Subject: Window frame welding line

Hello,

We build machinery for window makers, each line to order for one customer, about 30 a year. We need an automated line that welds four mitred PVC profiles into a closed window frame and then cleans all four corners. One operator loads the profiles. The rest should run unattended.

Frames to weld are from 450 x 500 mm up to 2,300 x 2,700 mm. Profiles are 50 to 150 mm high and up to 110 mm wide. Frames up to 2,200 mm square and 28 kg must also be cleaned automatically; larger ones are cleaned by hand. We want a finished frame about every four minutes, with outside sizes within 0.5 mm.

The line must fit a bay 14 m long and 5.5 m deep, flowing from right to left as the operator sees it. Neighbouring tables are 900 mm high, and frames must leave the welder at that level. The whole line must weigh less than 4.5 tonnes.

The site has 400 V three-phase with 32 A sockets, compressed air at 6 to 8 bar and a chip extractor with a 50 mm hose. Total demand may not exceed 25 kW. Our customers fit their own light curtain or fence, which must be able to stop the line. A stop must not drop a raised clamp on a hand.

Our shop machines, saws, welds, cuts and folds sheet, and paints. Its machining centres take parts up to about one metre. Local suppliers cast, forge, extrude, mould, heat-treat, plate and grind, and we buy drives, pneumatics and controls from catalogues.

Regards

# The design

**1. Four minutes a frame sets the stations**

I weld all four corners in one heat, with the frame lying flat. A two-head welder would need several heats and would add up the size errors. An upright welder would have to lay each frame down before cleaning.

Four corners in four minutes leave 60 s a corner, so one cleaner is enough, provided something turns the frame. The order is welder, belt cooling table, brush table with a turner, and a cleaner set at 45° across the table's rear left corner. The rear edge of the frame is the reference after the welder.

**2. Sizing the frame: one fixed corner, two moving axes**

The rear bridge is fixed, and so is the right head on each bridge. The front bridge moves in Y and the left heads in X. The welding range is 390 to 2,650 mm by 420 to 3,100 mm. The front bridge opens 300 mm further to release the frame.

- **Joining load.** Each 50 mm joining cylinder gives π/4 × 50² × 0.6 = 1,180 N at 6 bar. With no friction in the mitres or clamps, two corners push the front bridge out with 2,360 N.
- **Front bridge drive.** A 6.4 N m servo, 15:1 worm box and 30 mm radius pinions give 6.4 × 15 × 0.82 / 0.03 = 2,620 N. One cross shaft turns a pinion on a rack on each side. A 32 x 32 mm ball screw would need 1,180 rpm for the same 628 mm/s, over about 3 m, and would whirl.
- **Left heads.** A 2.4 N m servo, 4:1 gearbox and 32 mm lead screw hold 1,610 N against 1,180 N. I limit them to 350 mm/s (656 rpm) because of whirl.
- **Bridge tube, 160 x 180 x 10 mm.** With the weight of a 130 kg head (estimated) about 1,000 mm outside a 1,280 mm span, sag is F·a²(a + L)/3EI = 0.15 mm.

The front bridge's ball blocks sit behind it, so it can run out past the front end of the base.

**3. Straight rails without a long mill**

Most of the welded frames are longer than our machining centres. Each pair of rails is aligned to 0.03 mm on gauge bridges. Steel-filled epoxy, 2 mm thick, is poured beneath, and the rails are screwed down once it has set. The fixed heads and the rear bridge are doweled after squaring.

**4. Melting both mitres equally**

Each head has one fixed and one sliding clamp. The opening runs from 33 to 193 mm. A 17 mm mitre stop sets the profiles so that each loses 3 mm: 2 mm melted and 1 mm upset.

Only one clamp slides, so a rigidly mounted hot plate would melt the two sides unequally. I hang the plate on two stainless spring leaves, 0.5 mm thick and 70 mm free, so it can float 3.9 mm. Leaf stress is 3EtΔ/L² = 3 × 190,000 × 0.5 × 3.9 / 70² = 227 N/mm². A screw on the sliding clamp lands on the hot plate's carrier and ends the melt.

The plates are 240 x 210 mm, 1.5 kW each, run at 245 °C and are covered in PTFE cloth. Hardened O1 blades on the clamps limit the bead.

**5. Getting the soft frame out**

Ejectors push the frame 148 mm off the rear clamps. Two belts lift from 900 to 940 mm, above the clamping level of 927 mm, and lower again to the table's 900 mm.

The cooling table has eight belts on one shaft. They lie closer together at the rear, so that a 500 mm deep frame rests on three. All ten belt beams use one extruded section, and each belt has a guide rib that keeps it on track.

**6. Turning 28 kg by one corner**

Lifting a 2.2 m frame by its corner would bend it, so it slides on brushes. Four pins stand outside the corner and a jaw presses into it.

- **Torque needed.** Assuming friction of 0.3, 82 N at no more than 1.78 m is 147 N m. Inertia of 89 kg m² at 1 rad/s² adds 89 N m, for 236 N m in all.
- **Actuator.** 2.4 × 200 × 0.75 = 360 N m.
- **Grip.** The 63 mm jaw cylinder gives 1,870 N, or 1,320 N on each edge. Across pins 190 mm apart this resists 251 N m. The margin is small, so acceleration stays at 1 rad/s².
- **Travel.** The rack drive gives 515 N, leaving 433 N for acceleration.

Turned, the gripper can carry frames down to about 950 mm wide fully into the cleaner. Smaller ones are pushed in by the pins and drawn home by the corner stop, and a 200 mm cylinder pushes them back to where the pins can hook them.

**7. Cleaning a corner from every side**

A 20 mm steel yoke reaches round the corner. It carries a 300 mm saw, two groove spindles, upper and lower knives and a corner stop. Feed is 400 mm and lift 360 mm.

The lift drive gives 2.4 × 0.9 × 2π / 0.010 = 1,360 N against 883 N for about 90 kg (estimated). Shoes beside each face knife ride on the profile and hold the groove to 0.3 mm, whatever the profile's height tolerance. A hose leads from the saw hood to a 50 mm outlet at the back.

**8. Power, air and stopping**

Heaters take 6 kW, servos 7.25 kW, belts 0.87 kW, saw and spindles 2.6 kW and controls about 1 kW: 17.7 kW before losses. Because 25 kW is 36 A, the welder and the cleaner each get a 32 A plug.

A stop cuts the heaters and vents the air at once, except on the lifting side of the clamps, where check valves hold it. Drives brake, then lose torque after 0.5 s. The safety relays accept the site's light curtain. Energy chains serve the moving bridge, left heads and turner; two conduits serve the cleaner's tools.

**How 30 lines a year are made**

- Frames: sawn S235 box section, welded and powder coated. This needs no patterns.
- Lugs, slides, clamp plates and yoke: laser-cut plate, then drilled and tapped.
- Cabinets, hoods and covers: folded DC01 sheet.
- Clamp blocks: milled aluminium with reamed seats for bronze bushes.
- Pulleys, axles and round spacers: turned.
- Knives and bead blades: O1, hardened and ground.
- Bought: rails, screws, racks, servos, gearboxes, cylinders, hot plates, belts, saw and controls.

**Assembly and service**

1. Weld and level the base; align, grout and screw down its rails; lay the front bridge's chain.
2. Mount the bridges; set the racks to the pinions.
3. Lay the left heads' chains and grout the bridges' rails. Fit the heads with their cabinets, square them, then ream and dowel the fixed ones.
4. Add the left heads' ball screws, the outfeed belts and the console.
5. Build the cleaner from its slides outward; skins, roof and console come last.
6. Set up the tables, then the turner; align everything to the rear reference.
7. Connect power, air and bus.

The cleaner has a guarded side door and a chip drawer. The brush table splits into two sections.

**Check against the brief**

- 30 a year: the processes above suit it, but the shop hours and cost of a line have to be worked out.
- Weld sizes: met, 390 x 420 to 2,650 x 3,100 mm.
- Profiles: height met, 33 to 193 mm in the clamps; width met for welding, as the hot plate covers a 110 mm profile's 156 mm mitre, but missed for cleaning. In the cleaner, the groove spindles reach only the outer 113 mm of it, and on a 150 mm high profile only 72 mm, as the saw blade then meets the frame's corner. They must stand 156 − 72 = 84 mm further ahead of the saw, with the knives moved forward still more, or the drawn-back inner ones would strike a 110 mm profile; the longer yoke adds to the lift drive's load, and the end of the deck's slot and the front skin, which its lower arm now clears by only 13 mm, must move forward too. How all this fits behind the brush table has to be worked out.
- Cleaning 2,200 mm square, 28 kg: torque met by calculation; grip to be tested, as it holds only up to a friction of 0.33, beyond which the pins must stand further apart. Handling of the smallest frames is also to be tested.
- Four minutes, unattended from loading to the last corner: to be tested. Unattended unloading: missed, as the finished frame is taken off the brush table by hand. A driven unloader must carry it on to the next table; its path past the cleaner, the time it takes from the 60 s a corner, its mass and its price have to be worked out. The model that follows still lacks the unloader, the groove spindles' new places and the thicker cross shaft that the 0.5 mm calls for; all three hold up its release.
- 0.5 mm: missed. At full joining load, with the frame midway between the racks, each rack takes 1,180 N, or 35 N m at its pinion. Over the 840 mm left of the gearbox, the 20 mm cross shaft, which its full-length keyway softens by about a quarter, winds up by about 0.9 mm at the left rack, against 0.21 mm at the right one, and one servo can't correct the left rack alone. The narrowest frame lies to the right of both racks; it can load the right one with 3,160 N, which winds up 0.55 mm there. Friction in the mitre, the clamps' grip on the profiles and the rails' resistance to skew reduce this, and the control holds a correction for each frame size, measured on trial frames, but the difference between the racks remains. The shaft must be 30 mm thick left of the gearbox, which leaves 0.9 × (20/30)⁴ = 0.18 mm there; its pinion, its bearing and the way it goes in have to be worked out. So has the thickness on the right, as with the narrowest frame the racks would still differ by about 0.67 mm.
- Bay: met without the unloader, flowing from right to left, about 12.5 m long including the plug and 4.9 m deep with the front bridge fully out and doors shut, or 5.1 m with the cables on the floor.
- Level of 900 mm: met.
- Mass: 4,000 kg estimated without the unloader; to be weighed.
- 25 kW, 32 A sockets, 6 bar, 50 mm hose: met. Even at 60% efficiency the motors take 10.7 / 0.6 = 17.9 kW, or 24.9 kW with heaters and controls, and neither plug carries over about 21 A with the phases evenly loaded.
- Stop input and raised clamps: input met; holding of the clamps to be tested.

Two further weak spots stay open. The bridge servo's peak could put 157 N m into a 120 N m worm box, so its drive is set to 9 A at most, 1.5 times the rated current: 9.6 × 15 × 0.82 = 118 N m. That is too close on an assumed efficiency, and in braking the worm's friction adds to the motor's torque: 9.6 × 15 / 0.82 = 176 N m. A lower limit must be set from the gearbox maker's data. A 2.2 m frame sweeps about 330 mm in front of the table as it turns, so the site's guard must cover that strip; the buyer has yet to be asked for this.

design.py (build123d, millimetres) builds the pieces and their assembly, and ends with product, the parts list, where each made piece names the folder of its shop programs. Part 1 of 7:

FILE: design.py
"""PVC window line: four-head welder, cooling table, brush table with turner, corner cleaner.

X runs along the line, Y to the rear. The origin lies under the brush table's front right leg.
"""
import math
from collections import defaultdict, namedtuple
from contextlib import contextmanager
from functools import cache, wraps
from itertools import combinations_with_replacement

from build123d import *


X, Y, Z = Vector(1, 0, 0), Vector(0, 1, 0), Vector(0, 0, 1)
DIAGONAL, ACROSS = (X + Y).normalized(), (Y - X).normalized()
WORK = 900
REFERENCE_Y = 2670  # the rear edge of a frame, in every station after the welder


def grid(xs, ys):
    return [(x, y) for x in xs for y in ys]


def square(pitch, at=(0, 0), across=None):
    """Four holes round a point."""
    across = across or pitch
    return grid((at[0] - pitch / 2, at[0] + pitch / 2), (at[1] - across / 2, at[1] + across / 2))


def oblong(x0, x1, y0, y1):
    return [(x0, y0), (x1, y0), (x1, y1), (x0, y1)]


def ring(radius, count, first=0):
    return [(radius * math.cos(a), radius * math.sin(a)) for a in (math.radians(first + 360 * k / count) for k in range(count))]


def row(first, last, pitch):
    return [first + k * pitch for k in range(int((last - first) // pitch) + 1)]


def on(spots, z):
    return [(x, y, z) for x, y in spots]


def mirrored(half):
    """An outline that is symmetric about x = 0, from its right half."""
    return half + [(-x, y) for x, y in half[::-1]]


def hollow(w, h, wall):
    return dict(type="box", w=w, h=h, wall=wall, r=min(2 * wall, wall + 4))


def flat(w, h):
    return dict(type="rect", w=w, h=h)


# ---------------------------------------------------------------- materials, finishes, standard faces
S235, DC01, ALU, ALU_PROFILE = "mild steel S235", "steel DC01", "aluminium 6061-T6", "aluminium 6063-T6"
LIGHT, GREY, BLUE, BLACK, WHITE = "#cdd1cc paint", "#a6a9a6 paint", "#4f7aa5 paint", "#26282a paint", "#f0f1f0 paint"
NAVY, SILVER, ZINC = "#3f6488 paint", "aluminium", "zinc steel"
PITCH = {3: 0.5, 4: 0.7, 5: 0.8, 6: 1, 8: 1.25, 10: 1.5, 12: 1.75, 16: 2, 20: 2.5}
CLEAR = {3: 3.4, 4: 4.5, 5: 5.5, 6: 6.6, 8: 9, 10: 11}
PLAY = 0.05  # between the moving and the fixed part of a bought unit
VENT = 6  # in the caps of closed tubes

# Profile rail guides, HGR / HGH sizes
Guide = namedtuple("Guide", "size rail_w rail_h seat screw height block_w block_l along across thread")
G20 = Guide(20, 20, 17.5, 9, 5, 30, 44, 77, 36, 32, 6)
G25 = Guide(25, 23, 22, 13, 6, 40, 48, 84, 35, 35, 8)
RAIL_PITCH = 60
SEAT = flat(30, 10)  # cold-drawn bar under a rail
# The mill is too short for the welded frames. Each pair of rails is set straight, parallel and coplanar to 0.03 on gauge bridges instead,
# and steel-filled epoxy is poured under it and up its foot, as its seat and reference edge; it is screwed down once that has set
GROUT_T, GROUT_LIP = 2, 2
RAIL_Z = SEAT["h"] + GROUT_T  # from a tube to its rail


def rail_pattern(length):
    """A rail's holes, equally far from its ends."""
    return row((length - 20) % RAIL_PITCH / 2 + 10, length - 10, RAIL_PITCH)


# Air cylinders to ISO 15552 and ISO 21287; reach: from the front face to the rod's shoulder, longer than standard on the compact ones
Ram = namedtuple("Ram", "standard bore stroke side ties screw rod thread pitch stud reach boss body keyed")
CLAMP_RAM = Ram("ISO 15552", 40, 160, 54, 38, 6, 16, 12, 1.25, 24, 30, 35, 105, False)
HEATER_RAM = Ram("ISO 15552", 32, 280, 47, 32.5, 6, 12, 10, 1.25, 22, 26, 30, 94, False)
STOP_RAM = Ram("ISO 15552", 32, 60, 47, 32.5, 6, 12, 10, 1.25, 22, 26, 30, 94, True)
JAW_RAM = Ram("ISO 21287", 63, 160, 80, 56.5, 8, 16, 12, 1.25, 22, 30, 0, 49, False)
JOIN_RAM = Ram("ISO 21287", 50, 30, 65, 46.5, 8, 16, 12, 1.25, 22, 27, 0, 45, False)
EJECT_RAM = Ram("ISO 21287", 25, 150, 40, 26, 5, 10, 6, 1, 0, 23, 0, 39, True)  # without a stud, the rod is tapped
PUSH_RAM = Ram("ISO 21287", 25, 200, 40, 26, 5, 10, 6, 1, 0, 23, 0, 39, False)
PRESS_RAM = Ram("ISO 21287", 50, 160, 65, 46.5, 8, 16, 12, 1.25, 22, 30, 0, 45, False)
# Compact guided cylinders: a plate on the piston rod and on two guide rods; reach: to the plate's outer face
LIFT_RAM, TOOL_RAM = (Ram("guided", 32, stroke, 112, 0, 6, 16, 8, 1.25, 0, 22, 0, 38, True) for stroke in (40, 80))
GUIDED_T, GUIDED_PLATE, GUIDED_ROD, GUIDED_SPAN, GUIDED_TAPS = 48, (104, 44, 12), 20, 78, (-24, 0, 24)
GUIDED_SIDE_HOLES, GUIDED_BACK_HOLES = grid((-14, 14), (-20, -44)), square(98, across=34)
AIR_BAR = 6

# 750 W servo with an 80 flange, and ball screws with DIN 69051 nuts
SERVO_TORQUE, SERVO_PEAK, SERVO_RPM = 2.4, 7.2, 3000
SERVO_FLANGE, SERVO_PILOT, SERVO_SHAFT, SERVO_LENGTH = 80, 70, 19, 148
SERVO_HOLES, SERVO_PLUGS = ring(45, 4, 45), (48, 13)  # the plugs of motor and encoder, from the rear end
Screw = namedtuple("Screw", "d nut flange flange_t length holes bolt mount bore fixings")
S25 = Screw(25, 40, 62, 12, 85, ring(25.5, 4, 45), 6, 86, 66, SERVO_HOLES)
S32 = Screw(32, 50, 80, 14, 90, ring(32.5, 4, 45), 8, 96, 82, square(76))
MOUNT_LENGTH, SHAFT_FLAT = 100, 1
HEAD_GEAR, HEAD_GEAR_LENGTH, HEAD_SPEED = 4, 75, 350  # it holds a head against its joining cylinder; any faster, the long screw would whirl
BRIDGE_TORQUE, BRIDGE_GEAR, BRIDGE_SERVO = 6.4, 15, (100, 183)
BRIDGE_WORM, BRIDGE_WORM_WIDTH, BRIDGE_WORM_HOLES, LONG_KEY = 63, 104, ring(47.5, 4, 45), 80  # centre distance; the box bears 120 N m
BRIDGE_SERVO_AT = (-100, BRIDGE_WORM, -BRIDGE_WORM_WIDTH / 2)
TRAVEL_GEAR, TRAVEL_GEAR_LENGTH, TURN_GEAR = 7, 95, 200  # with high-inertia rotors of 4 kg cm2, the largest frame is under 10 times the rotor
SHAFT_D = 20  # line shafts and screw journals
FLANGE_HOLES = [(-35.5, 0), (35.5, 0)]  # two-bolt flange bearing KFL004
RACK, RACK_HOLE, PINION_R = 24, 9, 30  # module 2, 30 teeth
RACK_BORE, WASHER_T = 8, 1.6  # on its M6 screws a rack shifts 1 each way, to set the backlash along the rail
WORM_HOLES, WORM_WIDTH = square(60), 80
BUFFER, BUFFER_Z = 25, 40
ABSORBER_D, ABSORBER_REACH, ABSORBER_Z, STRIKER, STRIKER_H, STRIKER_OFF = 25, 38, 19, flat(40, 20), 36, 2  # on bridge and turner
OVERRUN = 10  # from the end of a working range to its stop
SENSOR_D, SENSOR_REACH, SENSOR_GAP, SWITCH_SIDE = 12, 50, 2, 30  # inductive switch M12 x 1; the slide passes beside it, never against it
SENSOR_OFF = SENSOR_D / 2 + SENSOR_GAP
CHAIN_W, CHAIN_H, CHAIN_LINK, CHAIN_HOLES, CHAIN_END = 70, 35, 46, (-25, 25), 20
TRAY = dict(type="channel", w=90, h=45, wall=4)
TRAY_ARM = flat(50, 10)
FOOT_TOP, FOOT_PLATE = 82, (120, 100, 20)

# ---------------------------------------------------------------- welder: base
BASE_X, BASE_W = 4645, 1380
BASE_TUBE, LEG_TUBE = hollow(100, 180, 10), hollow(200, 100, 8)
CROSS_YS, CROSS_Z = (-425, 1135, 1590, 2620), 205
FOOT_X = 785
SIDE_X = (BASE_W - BASE_TUBE["w"]) / 2
SIDE_Y0, SIDE_Y1 = -570, 3015
SIDE_Z = CROSS_Z + BASE_TUBE["h"]
SIDE_TOP = SIDE_Z + BASE_TUBE["h"]
BASE_SEAT, SEAT_SHIFT = flat(110, SEAT["h"]), 20
BASE_RAIL_Y, BASE_RAIL = -565, 3300
BASE_RAIL_HOLES = rail_pattern(BASE_RAIL)
BASE_RACK_Y, BASE_RACK = -565, 3060
BASE_RACK_HOLES = row(45, BASE_RACK, 270)
RACK_TOP = SIDE_TOP - 20
PINION_Z = RACK_TOP - RACK + 2 - PINION_R
BASE_TRAY_Y, BASE_TRAY, BASE_TRAY_OUT = -460, 1660, 62
BASE_TRAY_ARMS = (200, 800, 1380)
# From the front bridge's middle to the rear: its blocks and pinions lie behind it, so that it can run out past the base's front end
SADDLE_Y0, SADDLE_Y1, SADDLE_T, SADDLE_BLOCKS, SADDLE_RIB_H = -70, 405, 15, (150, 365), 55
CROSS_SHAFT_Y, STRIKER_Y, ABSORBER_IN = 135, 260, 46
SADDLE_Z = SIDE_TOP + RAIL_Z + G25.height
PERCH_HOLES, PERCH_DOWEL, DOWEL_D, DOWEL_LENGTH = (-105, 105), (24, 105), 8, 60  # dowel holes are reamed through both pieces once these are set square
DRIVE_BOX, DRIVE_BOX_X, DRIVE_BOX_HOLES, BOX_PAD = (450, 230), 4875, (-195, 195), (430, 60, 5)

# ---------------------------------------------------------------- welder: bridges; y counts outward from the frame's edge
REAR_Y, FRONT_Y, RIGHT_X, LEFT_X = 2810, 150, 5810, 3558  # the four heads
FRAME_X, FRAME_Y = (390, 2650), (420, 3100)  # smallest and largest weld
RELEASE = 2 * EJECT_RAM.stroke  # the front bridge opens by this, for the ejectors to push the welded frame out of the clamps
HEAD_RANGE = [RIGHT_X - side - JOIN_RAM.stroke - LEFT_X for side in (FRAME_X[1] + OVERRUN, FRAME_X[0] - OVERRUN)]
BRIDGE_RANGE = [REAR_Y - side - FRONT_Y for side in (FRAME_Y[1] + RELEASE + OVERRUN, FRAME_Y[0] - OVERRUN / 2)]
BRIDGE_TUBE, BRIDGE_MID = hollow(160, 180, 10), 70
BRIDGE_X, REAR_BRIDGE, FRONT_BRIDGE = 2930, 3490, 3350
BRIDGE_Z = SADDLE_Z + SADDLE_T
BRIDGE_TOP = BRIDGE_Z + BRIDGE_TUBE["h"]
BRIDGE_FACE = BRIDGE_MID + BRIDGE_TUBE["w"] / 2
CAP_T, LUG_T = 4, 15
HEAD_BLOCKS = {15: (-125, 140), 125: (-125, 50)}  # x of the ball blocks, by the y of their rail
HEAD_SEAT, HEAD_RAIL_X, HEAD_RAIL = 3110, 2935, 2640
HEAD_RAIL_HOLES = rail_pattern(HEAD_RAIL)
SCREW_OUT, SCREW_Z, SCREW_LUG_X, SCREW_END_X = 54, 735, 3040, 5670
STRIKE = 62  # buffers stand this far above the ball screw
NUT_PLATE_X, NUT_PLATE_T = 20, 20
HEAD_TRAY_X, HEAD_TRAY, HEAD_TRAY_Y = 2890, 2340, 300
HEAD_TRAY_ARMS = (440, 1450, 2200)
HEAD_CHAIN_X, HEAD_CHAIN_FIXED, HEAD_CHAIN_LOOP = 60, 4240, 2995
AIR_PLATE_X, AIR_PLATE = 3130, (205, 150)
POLE_X, POLE_PAD = 6365, 100

# ---------------------------------------------------------------- welding head; x and y count outward from the corner
HEAD_T = 20
HEAD_Z = BRIDGE_TOP + RAIL_Z + G20.height + HEAD_T
HEAD_OUTLINE = [(-194, -140), (283, -140), (415, -5), (415, 260), (325, 350), (-194, 350)]
HEAD_SEATS = [(x, y) for y, xs in HEAD_BLOCKS.items() for x in xs]
HEAD_DOWELS = list(zip((-170, 200), HEAD_BLOCKS))
MITRE = 15.5  # each clamp's edge stands off the mitre by this along x, when open
SIDE_SHIFT = JOIN_RAM.stroke / 2  # the sliding clamp stands out by this along x and y, so that the mitres' tips meet when it closes
UNIT_END, UNIT_BACK, UNIT_T = -148, 240, 15
UNIT_Z = G20.height
UNIT_TOP = UNIT_Z + UNIT_T
UNIT_X, UNIT_BLOCKS = -72, (60, 190)
UNIT_RAIL_Y, UNIT_RAIL = -15, 265
UNIT_RAIL_HOLES = rail_pattern(UNIT_RAIL)
UNIT_SPACER = flat(45, G20.height)
UNIT_FIXINGS = square(G20.across, (UNIT_X, sum(UNIT_BLOCKS) / 2), UNIT_BLOCKS[1] - UNIT_BLOCKS[0] + G20.along)
CLAMP_Y, ROD_D, ROD_SPAN = 80, 16, 84
RODS = [(UNIT_X + side * ROD_SPAN / 2, CLAMP_Y) for side in (-1, 1)]
BLADE_T, BLADE_HOLES = 8, [(-25, 35), (25, 35)]
BLADE_HALF = (-MITRE - UNIT_END) / math.sqrt(2)
BLADE_AT = Vector((UNIT_END - MITRE) / 2, (UNIT_END + MITRE) / 2, 0)
BLADE_FIXINGS = [tuple(BLADE_AT + DIAGONAL * u + ACROSS * v)[:2] for u, v in BLADE_HOLES]
FENCE, FENCE_LENGTH, FENCE_HOLES = flat(15, 35), 120, (20, 100)
PRESSURE_Z, PRESSURE_T = 254, 15
CLAMP_BLOCK, BUSH_D, BUSH_LENGTH = (120, 60, 80), 22, 25
CLAMP_BLOCK_HOLES = [(0, -18), (0, 18)]
CROWN_T = 15
CROWN_Z = PRESSURE_Z + PRESSURE_T + CLAMP_BLOCK[2] + CLAMP_RAM.reach - CROWN_T
COLUMN_X, COLUMN_T, COLUMN_Y0, COLUMN_Y1, COLUMN_HOLES = -115, 20, 150, 230, (162, 190)
JOIN_Z, RAM_LUG_T, JOIN_SET = 65, 12, 8  # the rod is screwed in or out to set the gap between the blades, then locked
STOP_AT, STOP_BLADE, STOP_NUT = -85, (70, 18, 17), 5  # along the mitre; leaves 3 of each profile to melt and upset
MELT = 2  # of these 3, along the profile; the melt stop keeps the rest for the upset
HOT_PLATE, HOT_AT, HOT_Z = (240, 210, 12), 81, 47
LEAF_H, LEAF_T, LEAF_FREE, LEAF_GRIP, LEAF_Z, LEAF_HOLES = 70, 0.5, 70, 20, 140, (-25, 10)  # two leaves let the hot plate float between the mitres
LEAF_AT, LEAF_XS = HOT_AT + HOT_PLATE[0] - LEAF_GRIP, (LEAF_GRIP / 2, LEAF_FREE + 1.5 * LEAF_GRIP)
CARRIER, CARRIER_TAB = dict(type="angle", w=90, h=150, wall=10), flat(LEAF_GRIP, HOT_PLATE[2])
CARRIER_END = LEAF_AT + LEAF_FREE + 2 * LEAF_GRIP + CARRIER["wall"]
CARRIER_BLOCK, HEATER_Z = 55, 71
# Melt stop: a screw in the sliding clamp lands on the side of the hot plate's carrier, which is there only while the plate is in
MELT_TRAVEL = (STOP_BLADE[2] - HOT_PLATE[2]) * math.sqrt(2) + 2 * MELT
MELT_AT, MELT_FACE, MELT_EAR, MELT_HEAD = 56, G20.block_w / 2 + MELT_TRAVEL / math.sqrt(2), 44, 5.3
FLOAT = MELT_TRAVEL / math.sqrt(8)  # the hot plate gives way by this, to stay midway between the mitres
HEATER_RAIL_AT, HEATER_RAIL = 45, 367
HEATER_RAIL_HOLES = rail_pattern(HEATER_RAIL)
EJECT_X, EJECT_Z, EJECT_LUG_T = -173, 31, 10
FINGER, FINGER_LENGTH, FINGER_Y, FINGER_Z = flat(20, 12), 130, 2, 19
GUARD_X, GUARD_Y0, GUARD_Y1, GUARD_W, GUARD_H, GUARD_T = 410, 10, 250, 120, 385, 2
GUARD_HOLES = [(388, 70), (388, 210)]
POST_TUBE, POST_Y, POST_SPAN, POST_H = hollow(40, 40, 5), 330, 200, 450
CABINET_H, CABINET_D, CABINET_T, DOOR_D = 555, 180, 2, 20
CABINET_W, MAIN_CABINET_W = 430, 520
CABINET_Y = POST_Y + POST_TUBE["w"] / 2
CABINET_ZS = (66, 131)  # the underside of a front and of a rear cabinet
CABINET_HOLES = grid((-POST_SPAN / 2, POST_SPAN / 2), (60, 290))
CABINET_PORTS = [(-32, 40), (32, 40)]
PANEL_T, PANEL_GAP, DIN_YS = 3, 10, (175, 420)
HINGE_IN, HINGE_HOLE, HINGE_AXIS, DOOR_SWING = 70, 9, 6, 188
LOCK_IN, LOCK_GRIP, KEEPER, CAM_REACH, CAM_T, CAM_SQUARE = 40, 42, flat(20, 16), 32, 4, 8
KEEPER_SHIFT = LOCK_GRIP - DOOR_D - HINGE_HOLE - KEEPER["w"] / 2  # from its screws to its middle
CLINCH = {4: (5.4, 7.9), 5: (6.4, 8.7)}  # shank and body of a self-clinching nut
EARTH_D, EARTH_IN = 5, 22
BOARD_W, BOARD_H, BOARD_T, BOARD_AT, BOARD_GAP = 100, 56, 1.6, (30, 300), 8  # the hot plate's interlock
BOARD_HOLES, BOARD_TERMINALS = square(BOARD_W - 10, across=BOARD_H - 10), {"supply": -27, "cut-out": -9, "relay": 9, "controller": 27}
BOARD_COIL = 27  # the contactor's terminal, on the upper edge
CABLE_WAY, CABLE_WAY_D, HOSE_WAYS, HOSE_WAY_D = (15, 286), 44, [(-45, 280), (318, -35)], 30

# ---------------------------------------------------------------- belts
BELT_W, BELT_T, PULLEY_D, PULLEY_W = 30, 3, 80, 32
V_GUIDE, GROOVE_W, GROOVE_H = (6, 4, 4), 6.5, 5  # a K6 rib inside each belt runs in a groove of the pulleys and the beam
PULLEY_Z = WORK - BELT_T - PULLEY_D / 2
LANE_W, LANE_H, LANE_WALL, LANE_FLOOR = 40, 94, 3, 10  # the belt returns inside, above the floor
LANE_HALF = [(LANE_W / 2, 0), (LANE_W / 2, LANE_H), (GROOVE_W / 2, LANE_H), (GROOVE_W / 2, LANE_H - GROOVE_H)]
LANE_HOLLOW = [(LANE_W / 2 - LANE_WALL, LANE_FLOOR), (LANE_W / 2 - LANE_WALL, LANE_H - LANE_WALL),
               (GROOVE_W / 2 + LANE_WALL, LANE_H - LANE_WALL), (GROOVE_W / 2 + LANE_WALL, LANE_H - GROOVE_H - LANE_WALL)]
LANE = dict(type="polygon", outline=mirrored(LANE_HALF), holes=[mirrored(LANE_HOLLOW)])
LANE_Z = WORK - BELT_T - LANE_H
LANE_GAP, CHEEK_T, SHAFT_CHEEK_T, CHEEK_H, CHEEK_L = 55, 5, 8, 80, 125  # from a pulley's axis to the beam's end; the black end plates
CHEEK_HOLES = [(90, -28), (90, 28)]
BEARING_BORE, BEARING_D, BEARING_W = 12, 28, 8  # 6001
AXLE_D, BEARING_SEAT = BEARING_BORE + 0.005, BEARING_D - 0.01  # k5 and M7
KEY_W, KEY_DEPTH, KEY_LENGTH = 6, 3.5, 28  # DIN 6885 on a shaft of 20
KEY_TOP, HUB_KEYWAY = SHAFT_D / 2 - KEY_DEPTH + KEY_W, SHAFT_D / 2 + 2.8
OUTFEED_Y, OUTFEED_X0, OUTFEED_X1, OUTFEED_LIFTS = -175, 2690, 6025, (3060, 5665)
SHOE_W, SHOE_H, SHOE_LENGTH, SHOE_HOLES = 20, 25, 90, (-36, 36)
PIVOT_PLAY, PIVOT_DROP, FORK_T, FORK_BASE, FORK_GAP = 0.5, 13, 20, 12, 10  # the beam rocks on a pin over each lift cylinder, so neither binds if one leads
LIFT_Y, LIFT_ARM_T = OUTFEED_Y - GUIDED_TAPS[0], 10
GEARMOTOR_OFFSET, GEARMOTOR_BOLTS = 190, 32
LANE_YS = (190, 930, 1430, 1770, 1995, 2210, 2425, 2640)
LANE_X0, LANE_X1 = 75, 2575

# ---------------------------------------------------------------- tables
TUBE = 40
TABLE_TUBE = hollow(TUBE, TUBE, 3)
LEG_Z, STRETCHER_Z, INSERT_RIM, LANE_SPACER_D, SOCKET_WAY = 70, 160, 5, 18, 20
COOL_XS, COOL_YS, COOL_Z = (360, 1355, 2350), (140, 1370, 2600), 753
COOL_FENCE, COOL_FENCE_X, COOL_FENCE_LENGTH, COOL_FENCE_Z = flat(8, 80), 48, 2585, 945
COOL_FENCE_Y = REFERENCE_Y + 5  # clear of a frame that comes from the welder
COOL_Y0, COOL_END = COOL_YS[0] - TUBE / 2, COOL_FENCE_Y + COOL_FENCE["w"]
FENCE_POST, FENCE_BOLTS, PHOTOCELL_X = flat(40, 8), (-20, 20), 105
COOL_DRIVE_Y, TORQUE_T, LANE_SHAFT_Y = 1140, 8, LANE_YS[0] - 55
BRUSH_W, BRUSH_H, BRUSH_PITCH = 36, 10, 45
TABLE_Z = WORK - BRUSH_H - TUBE / 2
TABLE_XS = (-4340, -3265, -2190, -2150, -1075, 0)
TABLE_ROWS = (310, 625, 935, 1250, *row(1290, 2590, 185))
TABLE_SHORT, TABLE_NARROW_X = 1845, -200
TABLE_CUT = 5860  # y - x on the axis of the bar that faces the cleaner
TABLE_LEGS = {0: (0, 1250, 1845), 1: (1250,), 3: (0, 1250, 2500), 5: (0, 1250, 2150)}  # by the number of the bar above
TABLE_BOLTS, TAB, TAB_BOLTS = (155, 1090, 2300), flat(40, 5), (-35, 35)

# ---------------------------------------------------------------- turner; from the carriage's middle on the beam's axis
TURNER_X, TURNER_Y, TURNER_RANGE, LIFT_RANGE = 143, 2860, [-3155, 50], [-100, 100]  # turned, the gripper stops 60 short of the travel's left end, clear of the cleaner's jamb
BEAM_TUBE, BEAM_X0, BEAM_X1, BEAM_Z = hollow(200, 160, 10), -3400, 415, 680
BEAM_TOP = BEAM_Z + BEAM_TUBE["h"]
BEAM_RAIL_Y, BEAM_RAIL_IN, BEAM_RACK_Y, BEAM_SEAT_Y, TWIN_ABSORBER_Z = 75, 20, 148, 115, 29
BEAM_RAIL = BEAM_X1 - BEAM_X0 - 2 * BEAM_RAIL_IN
BEAM_RAIL_HOLES, BEAM_RACK_HOLES = rail_pattern(BEAM_RAIL), row(15, BEAM_RAIL, 250)
PEDESTAL_XS, PEDESTAL_FEET = (-2830, -1320, 200), (-495, 180)
SKID_TUBE, BRACE_TUBE, BRACE_Y, BRACE_ANGLE = hollow(200, 80, 8), hollow(100, 180, 5), -290, 55
CARRIAGE_Z, CARRIAGE_T, CARRIAGE_HALF, CARRIAGE_BLOCKS = BEAM_TOP + RAIL_Z + G25.height, 15, 180, (-135, 135)
TRAVEL_Y, TRAVEL_HOLES = BEAM_RACK_Y + RACK - 2 + PINION_R, square(70)
MAST_TUBE, MAST_Y, MAST_TOP = hollow(180, 80, 6), 70, 1385
MAST_Z, MAST_MID = CARRIAGE_Z + CARRIAGE_T, MAST_Y + MAST_TUBE["h"] / 2
MAST_RAIL_X, MAST_RAIL_Z, MAST_RAIL = 50, 960, 415
MAST_RAIL_HOLES = rail_pattern(MAST_RAIL)
MAST_COVER_HOLES = (1000, 1300)
SLIDE_Z0, SLIDE_Z1, SLIDE_HALF, SLIDE_T, SLIDE_BLOCKS = 1032, 1260, 88, 15, (1105, 1220)
SLIDE_Y = MAST_Y - GROUT_T - G20.height - SLIDE_T
ARM_Z, ARM_T, RIB_T, RIB_X, RIB_H, RIB_END = 1170, 12, 10, 80, 72, -400
LIFT_SCREW_Y, LIFT_SCREW = -25, 415
TURN_AT, TURN_HOLES, TURN_CASE = (-273, -410), square(140), 160
WRIST_D, WRIST_PILOT, WRIST_BOSS, WRIST_HOLES, WRIST_DOWEL = 100, 50, 10, ring(40, 6, 15), ring(40, 1, 45)  # ISO 9409-1-80-6-M8
HOOD_X0, HOOD_X1, HOOD_Y0, HOOD_Y1, HOOD_Z0, HOOD_Z1, HOOD_R, COVER_T = -533, 102, -560, -240, 1164, 1310, 35, 2
HOOD_SCREWS = (-400, -140)
COVER_Y0, COVER_Y1, COVER_Z0, COVER_Z1, COVER_Z2 = -125, 40, 912, 1345, 1655
COVER_BACK = [(130, 150, 52), (20, 1000, 38)]  # a flat, then a radius and its angle
GRIP_Z, GRIP_T, GRIP_REACH, PIN_D, PIN_LENGTH = 1137, 15, 220, 30, 132
PIN_TIP, PIN_TAPER = 14, 14  # the tip finds a frame that lies up to 8 off its line
# The pins stand outside a corner, down to 45 below the profile's top, and the jaw presses into it. A frame too small to be held that far is pushed
# onto the cleaner's deck and drawn home by the corner stop; the push-out cylinder brings it back to where the pins can hook it.
GRIP_PINS = [pin for s in (-100, 90) for pin in ((s, GRIP_REACH + PIN_D / 2), (-GRIP_REACH - PIN_D / 2, -s))]
# The jaw hangs from a ball guide under the plate, and its cylinder lies above the frame; along the diagonal from the turn axis
JAW, JAW_AT, JAW_DROP, JAW_LENGTH, JAW_LUG_T, JAW_LUG_HOLES, JAW_SCREWS = flat(30, 30), 100, 45, 60, 20, (-46, 46), (15, 45)
JAW_FACE, JAW_BLOCK, JAW_RAIL_AT, JAW_RAIL, JAW_SLIDE, JAW_POST_T = -80, 70, 30, 240, flat(45, 30), 15
JAW_RAIL_HOLES = rail_pattern(JAW_RAIL)
TURNER_TRAY_X, TURNER_TRAY, TURNER_TRAY_Y, TURNER_TRAY_ARMS = -1500, 2180, 245, (350, 1000, 1850)
TURNER_CHAIN_X, TURNER_CHAIN_FIXED, TURNER_CHAIN_LOOP = 92, -1440, 640

# ---------------------------------------------------------------- cleaner; from the middle of its front, y to its back
CLEANER_AT, CLEANER_W, CLEANER_D, CLEANER_H = (-3705, 2418, 0), 840, 1400, 1670
CORNER_Y = (REFERENCE_Y - CLEANER_AT[1]) * math.sqrt(2)
SKIN_T, SKIN_Z = 2, 60
INNER_X, INNER_D, INNER_H = CLEANER_W / 2 - SKIN_T, CLEANER_D - 2 * SKIN_T, CLEANER_H - SKIN_T
SILL_TUBE = hollow(80, 80, 8)
SILL_YS = (42, 480, 1160, 1358)
SILL_TOP = FOOT_TOP + SILL_TUBE["h"]
STUD_X, STUD_YS, STUD_TOP = INNER_X - TUBE / 2, (22, 310, 1230, 1378), INNER_H - TUBE
SKIN_HOLES = (205, 490, 855, 935, 1300, 1585)
ROOF_HOLES, LINTEL_HOLES = (200, 700, 1200), (-300, 0, 300)
DECK_Z, DECK_T, DECK_NOSE, DECK_BACK, DECK_SLOT = 870, 15, -150, 330, 75
DECK_TOP, DECK_HOLES = DECK_Z + DECK_T, (70, 262)
WINDOW = [(430, 1010), (800, 1010), (920, 1100), (920, 1490), (500, 1490), (430, 1420)]
PANE, PANE_T = oblong(405, 945, 985, 1515), 4
PANE_HOLES = grid((417, 933), (997, 1250, 1503))
LINTEL_Z, LINTEL_LEG, LINTEL_LEG_Z = 1600, 145, 1355
CLEANER_SWITCH, CLEANER_LAMP, SIDE_EARTH, REAR_EARTH, SIDE_VENT = (1304, 1263), (320, 170), (1304, 290), (-300, 300), (1304, 1570)
SIDE_DOOR, SIDE_GAP, SIDE_HINGES, SIDE_LOCKS, SIDE_BUFFER = (220, 1030, 915, 1650), 2, (1040, 1530), (977, 1526), (1090, 950)
SIDE_LOCK_Y = STUD_YS[1] - TUBE / 2 - 18  # the cams turn behind the post
# the closed cabinet in the back
BAY_W, BAY_H, BAY_D, BAY_Z = 750, 1220, 220, 380
BULKHEAD_PORTS = [(-335, 1560), (-270, 1560), (335, 1560)]
BAY_PORTS = {"mains": (300, 185), "turner": (-230, 185), "line": (-300, 185), "feed": (190, 60)}  # in its floor
BAY_FIXINGS, BAY_VENTS, BAY_EARTH = grid((-200, 200), (430, 1560)), [(-150, 140), (150, 1080)], (300, 1470)
DRAWER, RUNNER = (460, 440, 90), dict(type="angle", w=25, h=25, wall=3)
PANEL_RAILS = grid((-185, 185), (620, 900, 1150, 1400))
# the slides and their tools, from the saw's axis
TOOL_X = -45
SAW_Y, SAW_Z, FEED_RANGE, RAISE_RANGE = 600, 950, [-140, 260], [-210, 150]
BED_X, BED_Y0, BED_Y1 = 130, 440, 1248
BED_TOP = SILL_TOP + SILL_TUBE["h"]
FEED_RAIL_Y, FEED_RAIL = 520, 705  # the tower takes the same rails
FEED_RAIL_HOLES = rail_pattern(FEED_RAIL)
FEED_Z, FEED_T, FEED_Y0, FEED_Y1, FEED_BLOCKS = BED_TOP + RAIL_Z + G20.height, 15, 80, 345, (120, 290)
FEED_SCREW_Z, FEED_LUG_Y, FEED_END_Y, FEED_NUT_Y = 222, 1140, 485, 130
TOWER_TUBE, TOWER_Y, TOWER_TOP = hollow(180, 120, 10), 217, 1380
TOWER_Z = FEED_Z + FEED_T
TOWER_RAIL_X, TOWER_RAIL_Z = 60, 568
TOOL_SLIDE_HALF, TOOL_BLOCKS = 190, (-130, 130)
TOOL_SLIDE_Y = TOWER_Y - GROUT_T - G20.height - SLIDE_T
RAISE_SCREW, RAISE_NUT_Z, RAISE_END_Z = (-145, 277), 130, 745
YOKE_T, YOKE_THROAT, YOKE_HALF, YOKE_NOSE = 20, 290, 370, -445
SAW_D, SAW_BORE, SAW_T, SAW_FLANGE, SAW_HOLES = 300, 30, 3, (80, 10), ring(65, 4, 45)
SPINDLE_Y, TOOL_YS = -215, {"face knife": -295, "inner knife": -355, "corner stop": -415}
SAW_HOOD, SAW_HOOD_X, SAW_HOOD_Y0, SAW_HOOD_HOLES = 162, -97, -75, grid((-40, 90), (-176, 176))
DUST_TUBE, DUST_LENGTH, DUST_AT, DUST_OUT = dict(type="tube", d=50, wall=2), 60, (110, -115), (250, 250)  # the outlet is for the site's chip extractor
HOSE_BRACKET_Y, HOSE_BRACKET_Z, HOSE_BRACKET_T, HOSE_GLANDS = 10, 325, 5, (125, 190)
TOOL_Z, HOLDER_T = 310, 20  # the cylinders' front faces
TOOL_OFF = TOOL_X + YOKE_T / 2 + TOOL_RAM.side / 2  # from a cylinder's middle to its tool
# The face knife leans back between two shoes, which the cylinder presses on the profile: they hold the groove's depth
KNIFE, KNIFE_LENGTH, KNIFE_LEAN, KNIFE_BEVEL, KNIFE_HOLES, KNIFE_AT = flat(4, 12), 46, 30, 50, (20, 36), 57
DEPTH_SHOE_T, CUT_DEPTH = 4, 0.3
# The inner knife is a square bar with one edge toward the weld; each of the two pares half of a profile 180 high
TOOL_BAR, INNER_KNIFE_LENGTH, INNER_BEVEL, CORNER_STOP_LENGTH = flat(15, 15), 116, 45, 85
FEED_COVER_Y0, FEED_COVER_Y1, FEED_COVER_Z, FEED_COVER_HOLES, FEED_COVER_FOOT = 444, 668, 309, (480, 640), BED_TOP - 22
SPINDLE_HOLES = grid((-22, 22), (315, 355))
# clamps and fences on the deck
HOLD_X, HOLD_Y, HOLD_Z, HOLD_ARM, GOOSE_T, PAD_D, PAD_H = 150, 160, 1155, 40, 20, 50, 30
GOOSE_FEET = (265, 310)
SUPPORT_AT, SUPPORT, SUPPORT_HOLES, LEAD_IN, LEAD_ANGLE = (80, 20), 250, [(35, 140), (140, 35)], 3, 15
PUSH_AT, PUSH_BACK, PUSH_Z, PUSH_LUG_T = 262, 6, 36, 10  # beside the left fence
V_FENCE, V_FENCE_LENGTH, V_FENCE_AT, V_FENCE_HOLES = flat(25, 50), 100, 115, (20, 80)

# ---------------------------------------------------------------- consoles
CONSOLE_W, CONSOLE_H, CONSOLE_D = 430, 425, 100
DESK_W, DESK_L, DESK_SLOPE, DESK_H, DESK_Z = 410, 245, 25, 28, 42
ARM_TUBE, ELBOW, SPIGOT, SWIVEL_H, SWIVEL_HOLES = hollow(60, 60, 3), 34, 32, 30, square(66)
POLE_TOP, WELDER_ARM = 1628, 620
CLEANER_POLE, CLEANER_ARM, CLEANER_ARM_TURN, CLEANER_DROP = (-328, 92), 470, 246, 127
SWIVEL_STOP, SWIVEL_WAY = 45, 44  # the edge of a sheet stands back from the swivel's bore
BUTTON_D, GLAND_D = 22.5, 40.5  # IEC 60947-5-1, EN 62444 M40
FILTER, SMALL_FILTER, FILTER_RIM = 125, 92, 11  # cut-outs
CONSOLE_ANTENNA, SWITCH_DEPTH, PC_DEPTH = 190, 60, 45


# ================================================================ features that many pieces share
PIECES, MAKERS, HOLES = {}, {}, []
Bore = namedtuple("Bore", "at way d depth pitch blind sink ream male", defaults=(0, False, 0, False, False))


def piece(name, **facts):
    """Enters a piece in the parts list. Its shape keeps the list of its drilled and tapped holes."""
    def enter(make):
        @cache
        @wraps(make)
        def built():
            HOLES.clear()
            part = make()
            part.bores = list(HOLES)
            return part
        PIECES[name], MAKERS[name] = facts, built
        return built
    return enter


def made(name, material, finish, **more):
    return piece(name, folder=name.lower().replace(" ", "_").replace("-", "_"), material=material, finish=finish, **more)


def bought(name, sold_as, finish, grams=None, **more):
    return piece(name, bought=sold_as, finish=finish, **({"grams": grams} if grams else {}), **more)


def rod(d, z0, z1, at=(0, 0), mode=Mode.ADD, plane=Plane.XY):
    with Locations(plane * Pos(*at, (z0 + z1) / 2)):
        Cylinder(d / 2, abs(z1 - z0), mode=mode)


def block(x0, x1, y0, y1, z0, z1, r=0, mode=Mode.ADD):
    """A block between these faces, its upright edges rounded by r."""
    extrude(outline(oblong(x0, x1, y0, y1), r, Plane.XY.offset(z0)), amount=z1 - z0, dir=Z, mode=mode)


def outline(points, r=0, plane=Plane.XY):
    """A face through the points, with round corners; a third number gives a corner a radius of its own."""
    face = Face(Wire.make_polygon([plane.from_local_coords(p[:2]) for p in points]))
    for p in points:
        if radius := p[2] if len(p) > 2 else r:
            face = face.fillet_2d(radius, [face.vertices().sort_by_distance(plane.from_local_coords(p[:2]))[0]])
    return face


def plate(points, t, r=0):
    extrude(outline(points, r), amount=t, dir=Z)


def window(points, t, r=0, plane=Plane.XY):
    extrude(outline(points, r, plane), amount=t, dir=plane.z_dir, mode=Mode.SUBTRACT)


def section(stock):
    """The sketch of a stock section, in the YZ plane."""
    kind, w, h, wall = stock["type"], stock.get("w"), stock.get("h"), stock.get("wall")
    if kind == "round":
        return Face(Wire.make_circle(stock["d"] / 2, Plane.YZ))
    if kind == "tube":
        return Face(Wire.make_circle(stock["d"] / 2, Plane.YZ), [Wire.make_circle(stock["d"] / 2 - wall, Plane.YZ)])
    if kind == "polygon":
        return Face(outline(stock["outline"], 0, Plane.YZ).outer_wire(), [outline(hole, 0, Plane.YZ).outer_wire() for hole in stock["holes"]])
    if kind == "angle":
        return outline([(0, 0), (w, 0), (w, wall), (wall, wall), (wall, h), (0, h)], 0, Plane.YZ)
    if kind == "channel":
        return outline([(-w / 2, 0), (w / 2, 0), (w / 2, h), (w / 2 - wall, h), (w / 2 - wall, wall), (wall - w / 2, wall), (wall - w / 2, h), (-w / 2, h)], 0, Plane.YZ)
    face = outline(oblong(-w / 2, w / 2, -h / 2, h / 2), stock.get("r", 0), Plane.YZ)
    if kind == "box":
        return Face(face.outer_wire(), [outline(oblong(wall - w / 2, w / 2 - wall, wall - h / 2, h / 2 - wall), stock["r"] - wall, Plane.YZ).outer_wire()])
    return face


def bar(stock, length, mitres=(0, 0)):
    """A length of stock along x, from 0; a mitre moves its end along x by tan(angle) * y."""
    spare = stock["w"] if any(mitres) else 0
    extrude(section(stock).moved(Pos(-spare, 0, 0)), amount=length + 2 * spare, dir=X)
    for x, mitre, keep in zip((0, length), mitres, (Keep.TOP, Keep.BOTTOM)) if spare else ():
        split(bisect_by=Plane((x, 0, 0), z_dir=X.rotate(Axis.Z, -mitre)), keep=keep)


def cut_holes(spots, way, rows):
    """Holes of one profile, given as (radius, depth) rows."""
    closed = [(0, 0), *rows] + [(0, rows[-1][1])] * bool(rows[-1][0])
    cutter = Solid.revolve(outline([(r, -z) for r, z in closed], 0, Plane.XZ), 360, Axis.Z)
    add([cutter.moved(Plane(spot, z_dir=-way).location) for spot in spots], mode=Mode.SUBTRACT)


def drill(spots, d, depth, way=-Z, sink=0, ream=False):
    """Plain holes through a wall of that depth; sink: the diameter of a countersink."""
    cut_holes(spots, way, [(sink / 2, 0), (d / 2, (sink - d) / 2), (d / 2, depth)] if sink else [(d / 2, 0), (d / 2, depth)])
    HOLES.extend(Bore(Vector(spot), way, d, depth, sink=sink, ream=ream) for spot in spots)


def tap(spots, d, depth, way=-Z, blind=False, pitch=None):
    """Tapped holes; a blind one is drilled three pitches deeper and ends in the drill's point."""
    pitch = pitch or PITCH[d]
    core, floor = (d - pitch) / 2, depth + 3 * pitch
    cut_holes(spots, way, [(d / 2, 0), (d / 2, depth)] + [(core, depth), (core, floor), (0, floor + 0.6 * core)] * blind)
    HOLES.extend(Bore(Vector(spot), way, d, depth, pitch, blind) for spot in spots)


def stud(at, d, length, way=Z, pitch=None):
    """A male thread on a bought part."""
    rod(d, 0, length, plane=Plane(at, z_dir=way))
    HOLES.append(Bore(Vector(at), way, d, length, pitch or PITCH[d], male=True))


def flange(edge, t, shape, angle=90, r=None):
    """Bends a flange on a sheet. edge: (a, b, up), the edge on the face that looks up, with the sheet to its left.
    shape: a length, or points (along the edge, away from the bend). A positive angle folds up. Gives the far edge."""
    a, b, up = map(Vector, edge)
    along, r = (b - a).normalized(), r or t
    axis = Axis(a + up * (r if angle > 0 else -r - t), -along if angle > 0 else along)
    revolve(Face(Wire.make_polygon([a, b, b - up * t, a - up * t])), axis, abs(angle))
    turn = Axis((0, 0, 0), axis.direction)
    start, up = axis.position + (a - axis.position).rotate(turn, abs(angle)), up.rotate(turn, abs(angle))
    points = shape if isinstance(shape, list) else oblong(0, (b - a).length, 0, shape)
    extrude(outline(points, 0, Plane(start, x_dir=along, z_dir=-up)), amount=t, dir=-up)
    start += along.cross(up) * max(p[1] for p in points)
    return start, start + (b - a), up


def tray(w, h, depth, t):
    """An open box of sheet: its back lies on z = 0, from y = 0 to h. Its corners are left open"""
    corners = oblong(2 * t - w / 2, w / 2 - 2 * t, 2 * t, h - 2 * t)
    plate(corners, t)
    for a, b in zip(corners, corners[1:] + corners[:1]):
        flange(((*a, t), (*b, t), Z), t, depth - 2 * t)


def ram_holes(ram, at, t):
    """What a plate of thickness t needs to carry a cylinder."""
    drill([(*at, t)], (ram.boss or ram.rod + 6) + 0.5, t)
    drill(on(square(ram.ties, at), t), CLEAR[ram.screw], t)


def filter_window(cut_out, at, plane=Plane.XY):
    window(oblong(at[0] - cut_out / 2, at[0] + cut_out / 2, at[1] - cut_out / 2, at[1] + cut_out / 2), CABINET_T, 1, plane)


def block_holes(guide, centres, turned=False):
    pitches = (guide.across, guide.along) if turned else (guide.along, guide.across)
    return [hole for centre in centres for hole in square(pitches[0], centre, pitches[1])]


def mount_holes(at, t, size=S25):
    drill([(*at, t)], size.bore, t)
    drill([(at[0] + x, at[1] + y, t) for x, y in size.fixings], CLEAR[6], t)


def nut_holes(at, t, size=S25):
    drill([(*at, t)], size.nut + 0.5, t)
    tap([(at[0] + x, at[1] + y, t) for x, y in size.holes], size.bolt, t)


def bearing_holes(at, t, turned=False):
    drill([(*at, t)], SHAFT_D + 10, t)
    tap([(at[0] + (y if turned else x), at[1] + (x if turned else y), t) for x, y in FLANGE_HOLES], 8, t)


def shaft_flat(d, z0, z1):
    """For a set screw."""
    block(d / 2 - SHAFT_FLAT, d, -d, d, z0, z1, mode=Mode.SUBTRACT)


def keyway(z0, z1):
    block(SHAFT_D / 2 - KEY_DEPTH, SHAFT_D, -KEY_W / 2, KEY_W / 2, z0, z1, mode=Mode.SUBTRACT)


def keyed_bore(z0, z1, hub, screw_z):
    """A hub's bore and keyway, with a set screw's thread above the key."""
    rod(SHAFT_D, z0, z1, mode=Mode.SUBTRACT)
    block(0, HUB_KEYWAY, -KEY_W / 2, KEY_W / 2, z0, z1, mode=Mode.SUBTRACT)
    tap([(hub / 2, 0, screw_z)], 5, hub / 2 - HUB_KEYWAY, -X)


def sawn(stock, length, mitres=(0, 0)):
    with BuildPart() as p:
        bar(stock, length, mitres)
    return p.part


def bush(outside, bore, length):
    with BuildPart() as p:
        rod(outside, 0, length)
        rod(bore, 0, length, mode=Mode.SUBTRACT)
    return p.part


def tube_cap(stock, t=CAP_T):
    with BuildPart() as p:
        plate(oblong(-stock["w"] / 2, stock["w"] / 2, -stock["h"] / 2, stock["h"] / 2), t, stock["r"])
        drill([(0, 20 - stock["h"] / 2, t)], VENT, t)
    return p.part


def ram_lug(ram, height, t, half=None):
    """An upright plate that carries a cylinder at that height."""
    half = half or ram.side / 2 + 3
    with BuildPart() as p:
        plate([(-half, 0), (half, 0), (half, height + half, 4), (-half, height + half, 4)], t)
        ram_holes(ram, (0, height), t)
    return p.part


# ================================================================ bought parts
SCREW_KINDS = {"Cap screw": "ISO4762", "Button screw": "ISO7380", "Sunk screw": "ISO10642", "Set screw": "ISO4026"}
CAP_HEAD, BUTTON_HEAD = {3: 5.5, 4: 7, 5: 8.5, 6: 10, 8: 13, 10: 16}, {4: 7.6, 5: 9.5, 6: 10.5, 8: 14}
NUTS = {4: (7, 3.2), 5: (8, 4.7), 6: (10, 5.2), 8: (13, 6.8), 12: (18, 10.8), 20: (30, 18)}


def hexagon(flats, z0, z1, mode=Mode.ADD):
    extrude(outline(ring(flats / math.sqrt(3), 6), 0, Plane.XY.offset(z0)), amount=z1 - z0, dir=Z, mode=mode)


@cache
def screw(kind, d, length):
    """Enters a screw of that size in the parts list, and gives its name."""
    name = f"{kind} M{d}x{length}"

    @piece(name, bought=f"{SCREW_KINDS[kind]} M{d}x{length}", finish=ZINC)
    def make_screw():
        top = {"Cap screw": d, "Button screw": 0.55 * d}.get(kind, 0)
        head = {"Cap screw": [(d / 2, 0), (CAP_HEAD[d] / 2, 0), (CAP_HEAD[d] / 2, top)],
                "Button screw": [(d / 2, 0), (BUTTON_HEAD.get(d, 0) / 2, 0), (BUTTON_HEAD.get(d, 0) / 2, 0.2 * d), (0.45 * d, top)],
                "Sunk screw": [(d / 2, -0.62 * d), (1.12 * d, 0)], "Set screw": [(d / 2, 0)]}[kind]
        with BuildPart() as p:
            revolve(outline([(0, -length), (d / 2, -length), *head, (0, top)], 0, Plane.XZ), Axis.Z)
            hexagon(round({"Cap screw": 0.8, "Set screw": 0.5}.get(kind, 0.62) * d), top - 0.4 * d, top, Mode.SUBTRACT)
        return p.part
    return name


def nut(d):
    with BuildPart() as p:
        hexagon(NUTS[d][0], 0, NUTS[d][1])
        rod(d, 0, NUTS[d][1], mode=Mode.SUBTRACT)
    return p.part


@bought("Nut M4", "ISO4032 M4", ZINC)
def make_nut_m4():
    return nut(4)


@bought("Nut M5", "ISO4032 M5", ZINC)
def make_nut_m5():
    return nut(5)


@bought("Nut M6", "ISO4032 M6", ZINC)
def make_nut_m6():
    return nut(6)


@bought("Nut M8", "ISO4032 M8", ZINC)
def make_nut_m8():
    return nut(8)


@bought("Nut M12", "ISO4032 M12", ZINC)
def make_nut_m12():
    return nut(12)


@bought("Nut M20", "ISO4032 M20", ZINC)
def make_nut_m20():
    return nut(20)


@bought("Saw nut", "ISO7040 M20", ZINC)
def make_saw_nut():
    with BuildPart() as p:
        add(nut(20))
        rod(27, NUTS[20][1], 24)
        rod(20, 0, 24, mode=Mode.SUBTRACT)
    return p.part


@bought("Melt stop screw", "ISO4017 M8x25", ZINC)
def make_melt_stop_screw():
    with BuildPart() as p:
        hexagon(NUTS[8][0], 0, MELT_HEAD)
        rod(8, -25, 0)
    return p.part


def thin_nut(name, d, pitch, flats, height):
    @bought(name, f"ISO4035 M{d}" + f"x{pitch:g}" * (pitch != PITCH[d]), ZINC)
    def make_thin_nut():
        with BuildPart() as p:
            hexagon(flats, 0, height)
            rod(d, 0, height, mode=Mode.SUBTRACT)
        return p.part


thin_nut("Switch nut", SENSOR_D, 1, 18, 6)
thin_nut("Rod nut", JOIN_RAM.thread, JOIN_RAM.pitch, 18, 6)
thin_nut("Stop rod nut", STOP_RAM.thread, STOP_RAM.pitch, 16, STOP_NUT)


def clinch_nut(d):
    @bought(f"Clinch nut M{d}", f"CLINCH M{d}", ZINC)
    def make_clinch_nut():
        with BuildPart() as p:
            rod(CLINCH[d][0], -0.9, 0)
            rod(CLINCH[d][1], 0, 2)
            rod(d, -0.9, 2, mode=Mode.SUBTRACT)
        return p.part


for size in CLINCH:
    clinch_nut(size)


@bought("Earth stud", f"STUD M{EARTH_D}x12", ZINC)
def make_earth_stud():
    with BuildPart() as p:
        rod(EARTH_D, 0, 12)
    return p.part


LUG_REACH = 16


@bought("Earth terminal", "ring terminal M5 with teeth that cut through paint", "brass", 2, material="brass")
def make_earth_terminal():
    with BuildPart() as p:
        rod(10, 0, 1)
        block(-2.5, 2.5, 0, LUG_REACH, 0, 1)
        block(-2.5, 2.5, 8, LUG_REACH, 0, 5)
        rod(5.3, 0, 1, mode=Mode.SUBTRACT)
    return p.part


@bought("Washer M5", "ISO7089 M5", ZINC)
def make_washer_m5():
    return bush(10, 5.3, 1)


@bought("Washer M6", "ISO7089 M6", ZINC)
def make_washer_m6():
    return bush(12, 6.4, WASHER_T)


@bought("Washer M20", "ISO7089 M20", ZINC)
def make_washer_m20():
    return bush(37, 21, 3)


def rail_section(guide, play=0):
    w, h = guide.rail_w / 2 + play, guide.rail_h + play
    half = [(w, 0), (w, h - 10), (w - 3, h - 8), (w - 3, h - 6), (w, h - 4), (w, h)]
    return outline(half + [(-y, z) for y, z in half[::-1]], 0, Plane.YZ)


def guide_name(guide):
    return f"profile rail guide HGR{guide.size} with sealed HGH{guide.size}CA ball blocks"

def rail(name, guide, length, holes, grouted=True):
    """A rail, and on a welded frame the bed of resin under it."""
    @bought(name, guide_name(guide), "steel", material="steel")
    def make_rail():
        with BuildPart() as p:
            extrude(rail_section(guide), amount=length, dir=X)
            wide, deep = CAP_HEAD[guide.screw] / 2 + 0.5, guide.rail_h - guide.seat
            cut_holes([(x, 0, guide.rail_h) for x in holes], -Z, [(wide, 0), (wide, deep), (guide.screw / 2 + 0.5, deep), (guide.screw / 2 + 0.5, guide.rail_h)])
        return p.part

    def make_grout():
        half = guide.rail_w / 2
        with BuildPart() as p:
            block(0, length, -half - GROUT_LIP, half + GROUT_LIP, -GROUT_T, GROUT_LIP)
            block(0, length, -half, half, 0, GROUT_LIP, mode=Mode.SUBTRACT)
            drill([(x, 0, 0) for x in holes], CLEAR[guide.screw], GROUT_T)
        return p.part

    if grouted:
        bought(f"{name} grout", "steel-filled epoxy resin for machine ways, poured in place", "#55585a plastic", round(0.003 * GROUT_T * guide.rail_w * length), material="epoxy resin")(make_grout)
    return name, guide, holes


def ball_block(guide):
    with BuildPart() as p:
        block(-guide.block_l / 2, guide.block_l / 2, 1 - guide.block_w / 2, guide.block_w / 2 - 1, 5.5, guide.height - 1)
        block(12 - guide.block_l / 2, guide.block_l / 2 - 12, -guide.block_w / 2, guide.block_w / 2, 5.5, guide.height)
        extrude(rail_section(guide, PLAY), amount=guide.block_l, dir=X, both=True, mode=Mode.SUBTRACT)
        tap(on(block_holes(guide, [(0, 0)]), guide.height), guide.screw, guide.thread)
    return p.part


@bought("Ball block 20", guide_name(G20), "steel", 300)
def make_ball_block_20():
    return ball_block(G20)


@bought("Ball block 25", guide_name(G25), "steel", 510)
def make_ball_block_25():
    return ball_block(G25)


BASE_GUIDE = rail("Base rail", G25, BASE_RAIL, BASE_RAIL_HOLES)
HEAD_GUIDE = rail("Bridge rail", G20, HEAD_RAIL, HEAD_RAIL_HOLES)
UNIT_GUIDE = rail("Joining rail", G20, UNIT_RAIL, UNIT_RAIL_HOLES, False)
HEATER_GUIDE = rail("Heater rail", G20, HEATER_RAIL, HEATER_RAIL_HOLES, False)
BEAM_GUIDE = rail("Turner rail", G25, BEAM_RAIL, BEAM_RAIL_HOLES)
MAST_GUIDE = rail("Mast rail", G20, MAST_RAIL, MAST_RAIL_HOLES)
FEED_GUIDE = rail("Feed rail", G20, FEED_RAIL, FEED_RAIL_HOLES)
JAW_GUIDE = rail("Jaw rail", G20, JAW_RAIL, JAW_RAIL_HOLES, False)
RAM_NAMES = {}


def cylinder(name, ram):
    """An air cylinder, its front face on z = 0, the rod drawn in and pointing up. A keyed rod can't turn; it is drawn square"""
    sold_as = f"air cylinder {ram.standard} {ram.bore} x {ram.stroke}{', non-rotating' * ram.keyed}{', extended rod' * (not ram.boss)}, PU seals, with reed switches"
    length, half, piston = ram.body + ram.stroke, ram.side / 2, 14
    end = (ram.body - piston) / 2
    RAM_NAMES[ram] = name

    def shank(play, z0, z1, mode):
        if ram.keyed:
            block(*[way * (ram.rod / 2 + play) for way in (-1, 1, -1, 1)], z0, z1, 2, mode)
        else:
            rod(ram.rod + 2 * play, z0, z1, mode=mode)

    @bought(f"{name} cylinder", sold_as, "#dfe5ea paint", round(ram.side ** 2 * (0.2 + 0.0008 * ram.stroke)))
    def make_barrel():
        with BuildPart() as p:
            block(1.5 - half, half - 1.5, 1.5 - half, half - 1.5, -length, 0, 8)
            for z in (-length, 2 - end):
                block(-half, half, -half, half, z, z + end - 2, 4)
            if ram.boss:
                rod(ram.boss, 0, 18)
            rod(ram.bore, end - length, -end, mode=Mode.SUBTRACT)
            shank(PLAY, -end, 18, Mode.SUBTRACT)
            tap(on(square(ram.ties), 0), ram.screw, max(12, 2 * ram.screw))
        return p.part

    @bought(f"{name} rod", sold_as, "chrome", round(0.006 * ram.rod ** 2 * (length + ram.reach)))
    def make_rod():
        with BuildPart() as p:
            rod(ram.bore - 2 * PLAY, end - length, end - length + piston)
            shank(0, end - length, ram.reach, Mode.ADD)
            if ram.stud:
                stud((0, 0, ram.reach), ram.thread, ram.stud, pitch=ram.pitch)
            else:
                tap([(0, 0, ram.reach)], ram.thread, 14)
        return p.part


def guided_cylinder(name, ram):
    """The body's front face lies on z = 0, its guide rods side by side along x. It is screwed on by its narrow side or its back."""
    sold_as = f"compact guided air cylinder {ram.bore} x {ram.stroke}, two guide rods {GUIDED_ROD} in plain bearings, with flow regulators and reed switches"
    (w, d, t), length, end, piston = GUIDED_PLATE, ram.body + ram.stroke, 12, 14
    guides = [(side * GUIDED_SPAN / 2, 0) for side in (-1, 1)]
    RAM_NAMES[ram] = name

    @bought(f"{name} cylinder", sold_as, "#dfe5ea paint", 10 * length)
    def make_barrel():
        with BuildPart() as p:
            block(-ram.side / 2, ram.side / 2, -GUIDED_T / 2, GUIDED_T / 2, -length, 0, 3)
            rod(ram.bore, end - length, -end, mode=Mode.SUBTRACT)
            rod(ram.rod + 2 * PLAY, -end, 0, mode=Mode.SUBTRACT)
            for spot in guides:
                rod(GUIDED_ROD + 2 * PLAY, -length, 0, spot, Mode.SUBTRACT)
            tap([(ram.side / 2, y, z) for y, z in GUIDED_SIDE_HOLES], ram.screw, 12, -X)
            tap(on(GUIDED_BACK_HOLES, -length), ram.screw, 12, Z)
        return p.part

    @bought(f"{name} rod", sold_as, "chrome", 450 + 6 * length)
    def make_rod():
        with BuildPart() as p:
            block(-w / 2, w / 2, -d / 2, d / 2, ram.reach - t, ram.reach, 3)
            rod(ram.bore - 2 * PLAY, end - length, end - length + piston)
            rod(ram.rod, end - length, ram.reach)
            for spot in guides:
                rod(GUIDED_ROD, 2 - length, ram.reach, spot)
            tap([(x, 0, ram.reach) for x in GUIDED_TAPS], ram.thread, t)
        return p.part


for title, sizes in {"Clamp": CLAMP_RAM, "Heater": HEATER_RAM, "Stop": STOP_RAM, "Jaw": JAW_RAM,
                     "Joining": JOIN_RAM, "Ejector": EJECT_RAM, "Push-out": PUSH_RAM, "Hold-down": PRESS_RAM}.items():
    cylinder(title, sizes)
for title, sizes in {"Belt lift": LIFT_RAM, "Tool": TOOL_RAM}.items():
    guided_cylinder(title, sizes)

SERVO = f"AC servo motor 750 W 230 V, {SERVO_RPM} rpm, 80 flange, with 24 V holding brake and absolute encoder"


def servo_body(plane, side=SERVO_FLANGE, length=SERVO_LENGTH):
    """Flange, stator, brake and encoder of a servo, below the plane."""
    half = side / 2
    extrude(outline(oblong(-half, half, -half, half), 4, plane), amount=8, dir=-plane.z_dir)
    extrude(outline(ring(half / math.cos(math.pi / 8) - 0.5, 8, 22.5), 0, plane), amount=length - 28, dir=-plane.z_dir)
    rod(side - 12, -length, 0, plane=plane)
    for z in SERVO_PLUGS:
        rod(18, 0, half + 12, plane=Plane(plane.from_local_coords((0, 0, z - length)), z_dir=plane.x_dir))


def geared_servo(length):
    """A planetary gearbox of that length under z = 0, and its servo."""
    servo_body(Plane.XY.offset(-length))
    block(-41, 41, -41, 41, -length - 9, 1 - length, mode=Mode.SUBTRACT)
    rod(76, -length - 9, 0)


def motor_face():
    """Pilot, fixing holes and the room for what turns inside."""
    rod(SERVO_PILOT, 0, 3)
    rod(46 + 2 * PLAY, -80 - PLAY, -20 + PLAY, mode=Mode.SUBTRACT)
    rod(SERVO_SHAFT + 2 * PLAY, -20, 3, mode=Mode.SUBTRACT)
    drill(on(SERVO_HOLES, 0), 6, 8)


def motor_shaft():
    with BuildPart() as p:
        rod(46, -80, -20)
        rod(SERVO_SHAFT, -20, 35)
        shaft_flat(SERVO_SHAFT, 15, 35)
    return p.part


@bought("Servo motor", SERVO, "#3a3d40 paint", 2700)
def make_servo_motor():
    with BuildPart() as p:
        servo_body(Plane.XY)
        motor_face()
    return p.part


@bought("Servo rotor", SERVO, "steel", 900)
def make_servo_rotor():
    return motor_shaft()


HEAD_DRIVE = f"servo motor 750 W with planetary gearbox {HEAD_GEAR}:1, 24 V brake, absolute encoder"


@bought("Head gearmotor", HEAD_DRIVE, "#3a3d40 paint", 4700)
def make_head_gearmotor():
    with BuildPart() as p:
        block(*[way * SERVO_FLANGE / 2 for way in (-1, 1, -1, 1)], -8, 0, 4)
        geared_servo(HEAD_GEAR_LENGTH)
        motor_face()
    return p.part


@bought("Head gear output", HEAD_DRIVE, "steel", 900)
def make_head_gear_output():
    return motor_shaft()


# case, output, ratio, efficiency, and the length that a gearbox adds
DIRECT, GEARED = ("Servo motor", "Servo rotor", 1, 1, 0), ("Head gearmotor", "Head gear output", HEAD_GEAR, 0.95, HEAD_GEAR_LENGTH)
JOURNAL = 15
COUPLING_SCREWS = ((12, SERVO_SHAFT), (36, JOURNAL))


@bought("Coupling", "backlash-free jaw coupling 40, bores 19 / 15, for set screws", SILVER, 140)
def make_coupling():
    with BuildPart() as p:
        rod(40, 0, 44)
        rod(SERVO_SHAFT, 0, 25, mode=Mode.SUBTRACT)
        rod(JOURNAL, 27, 44, mode=Mode.SUBTRACT)
        for z, bore in COUPLING_SCREWS:
            tap([(20, 0, z)], 6, 20 + SHAFT_FLAT - bore / 2, -X)
    return p.part
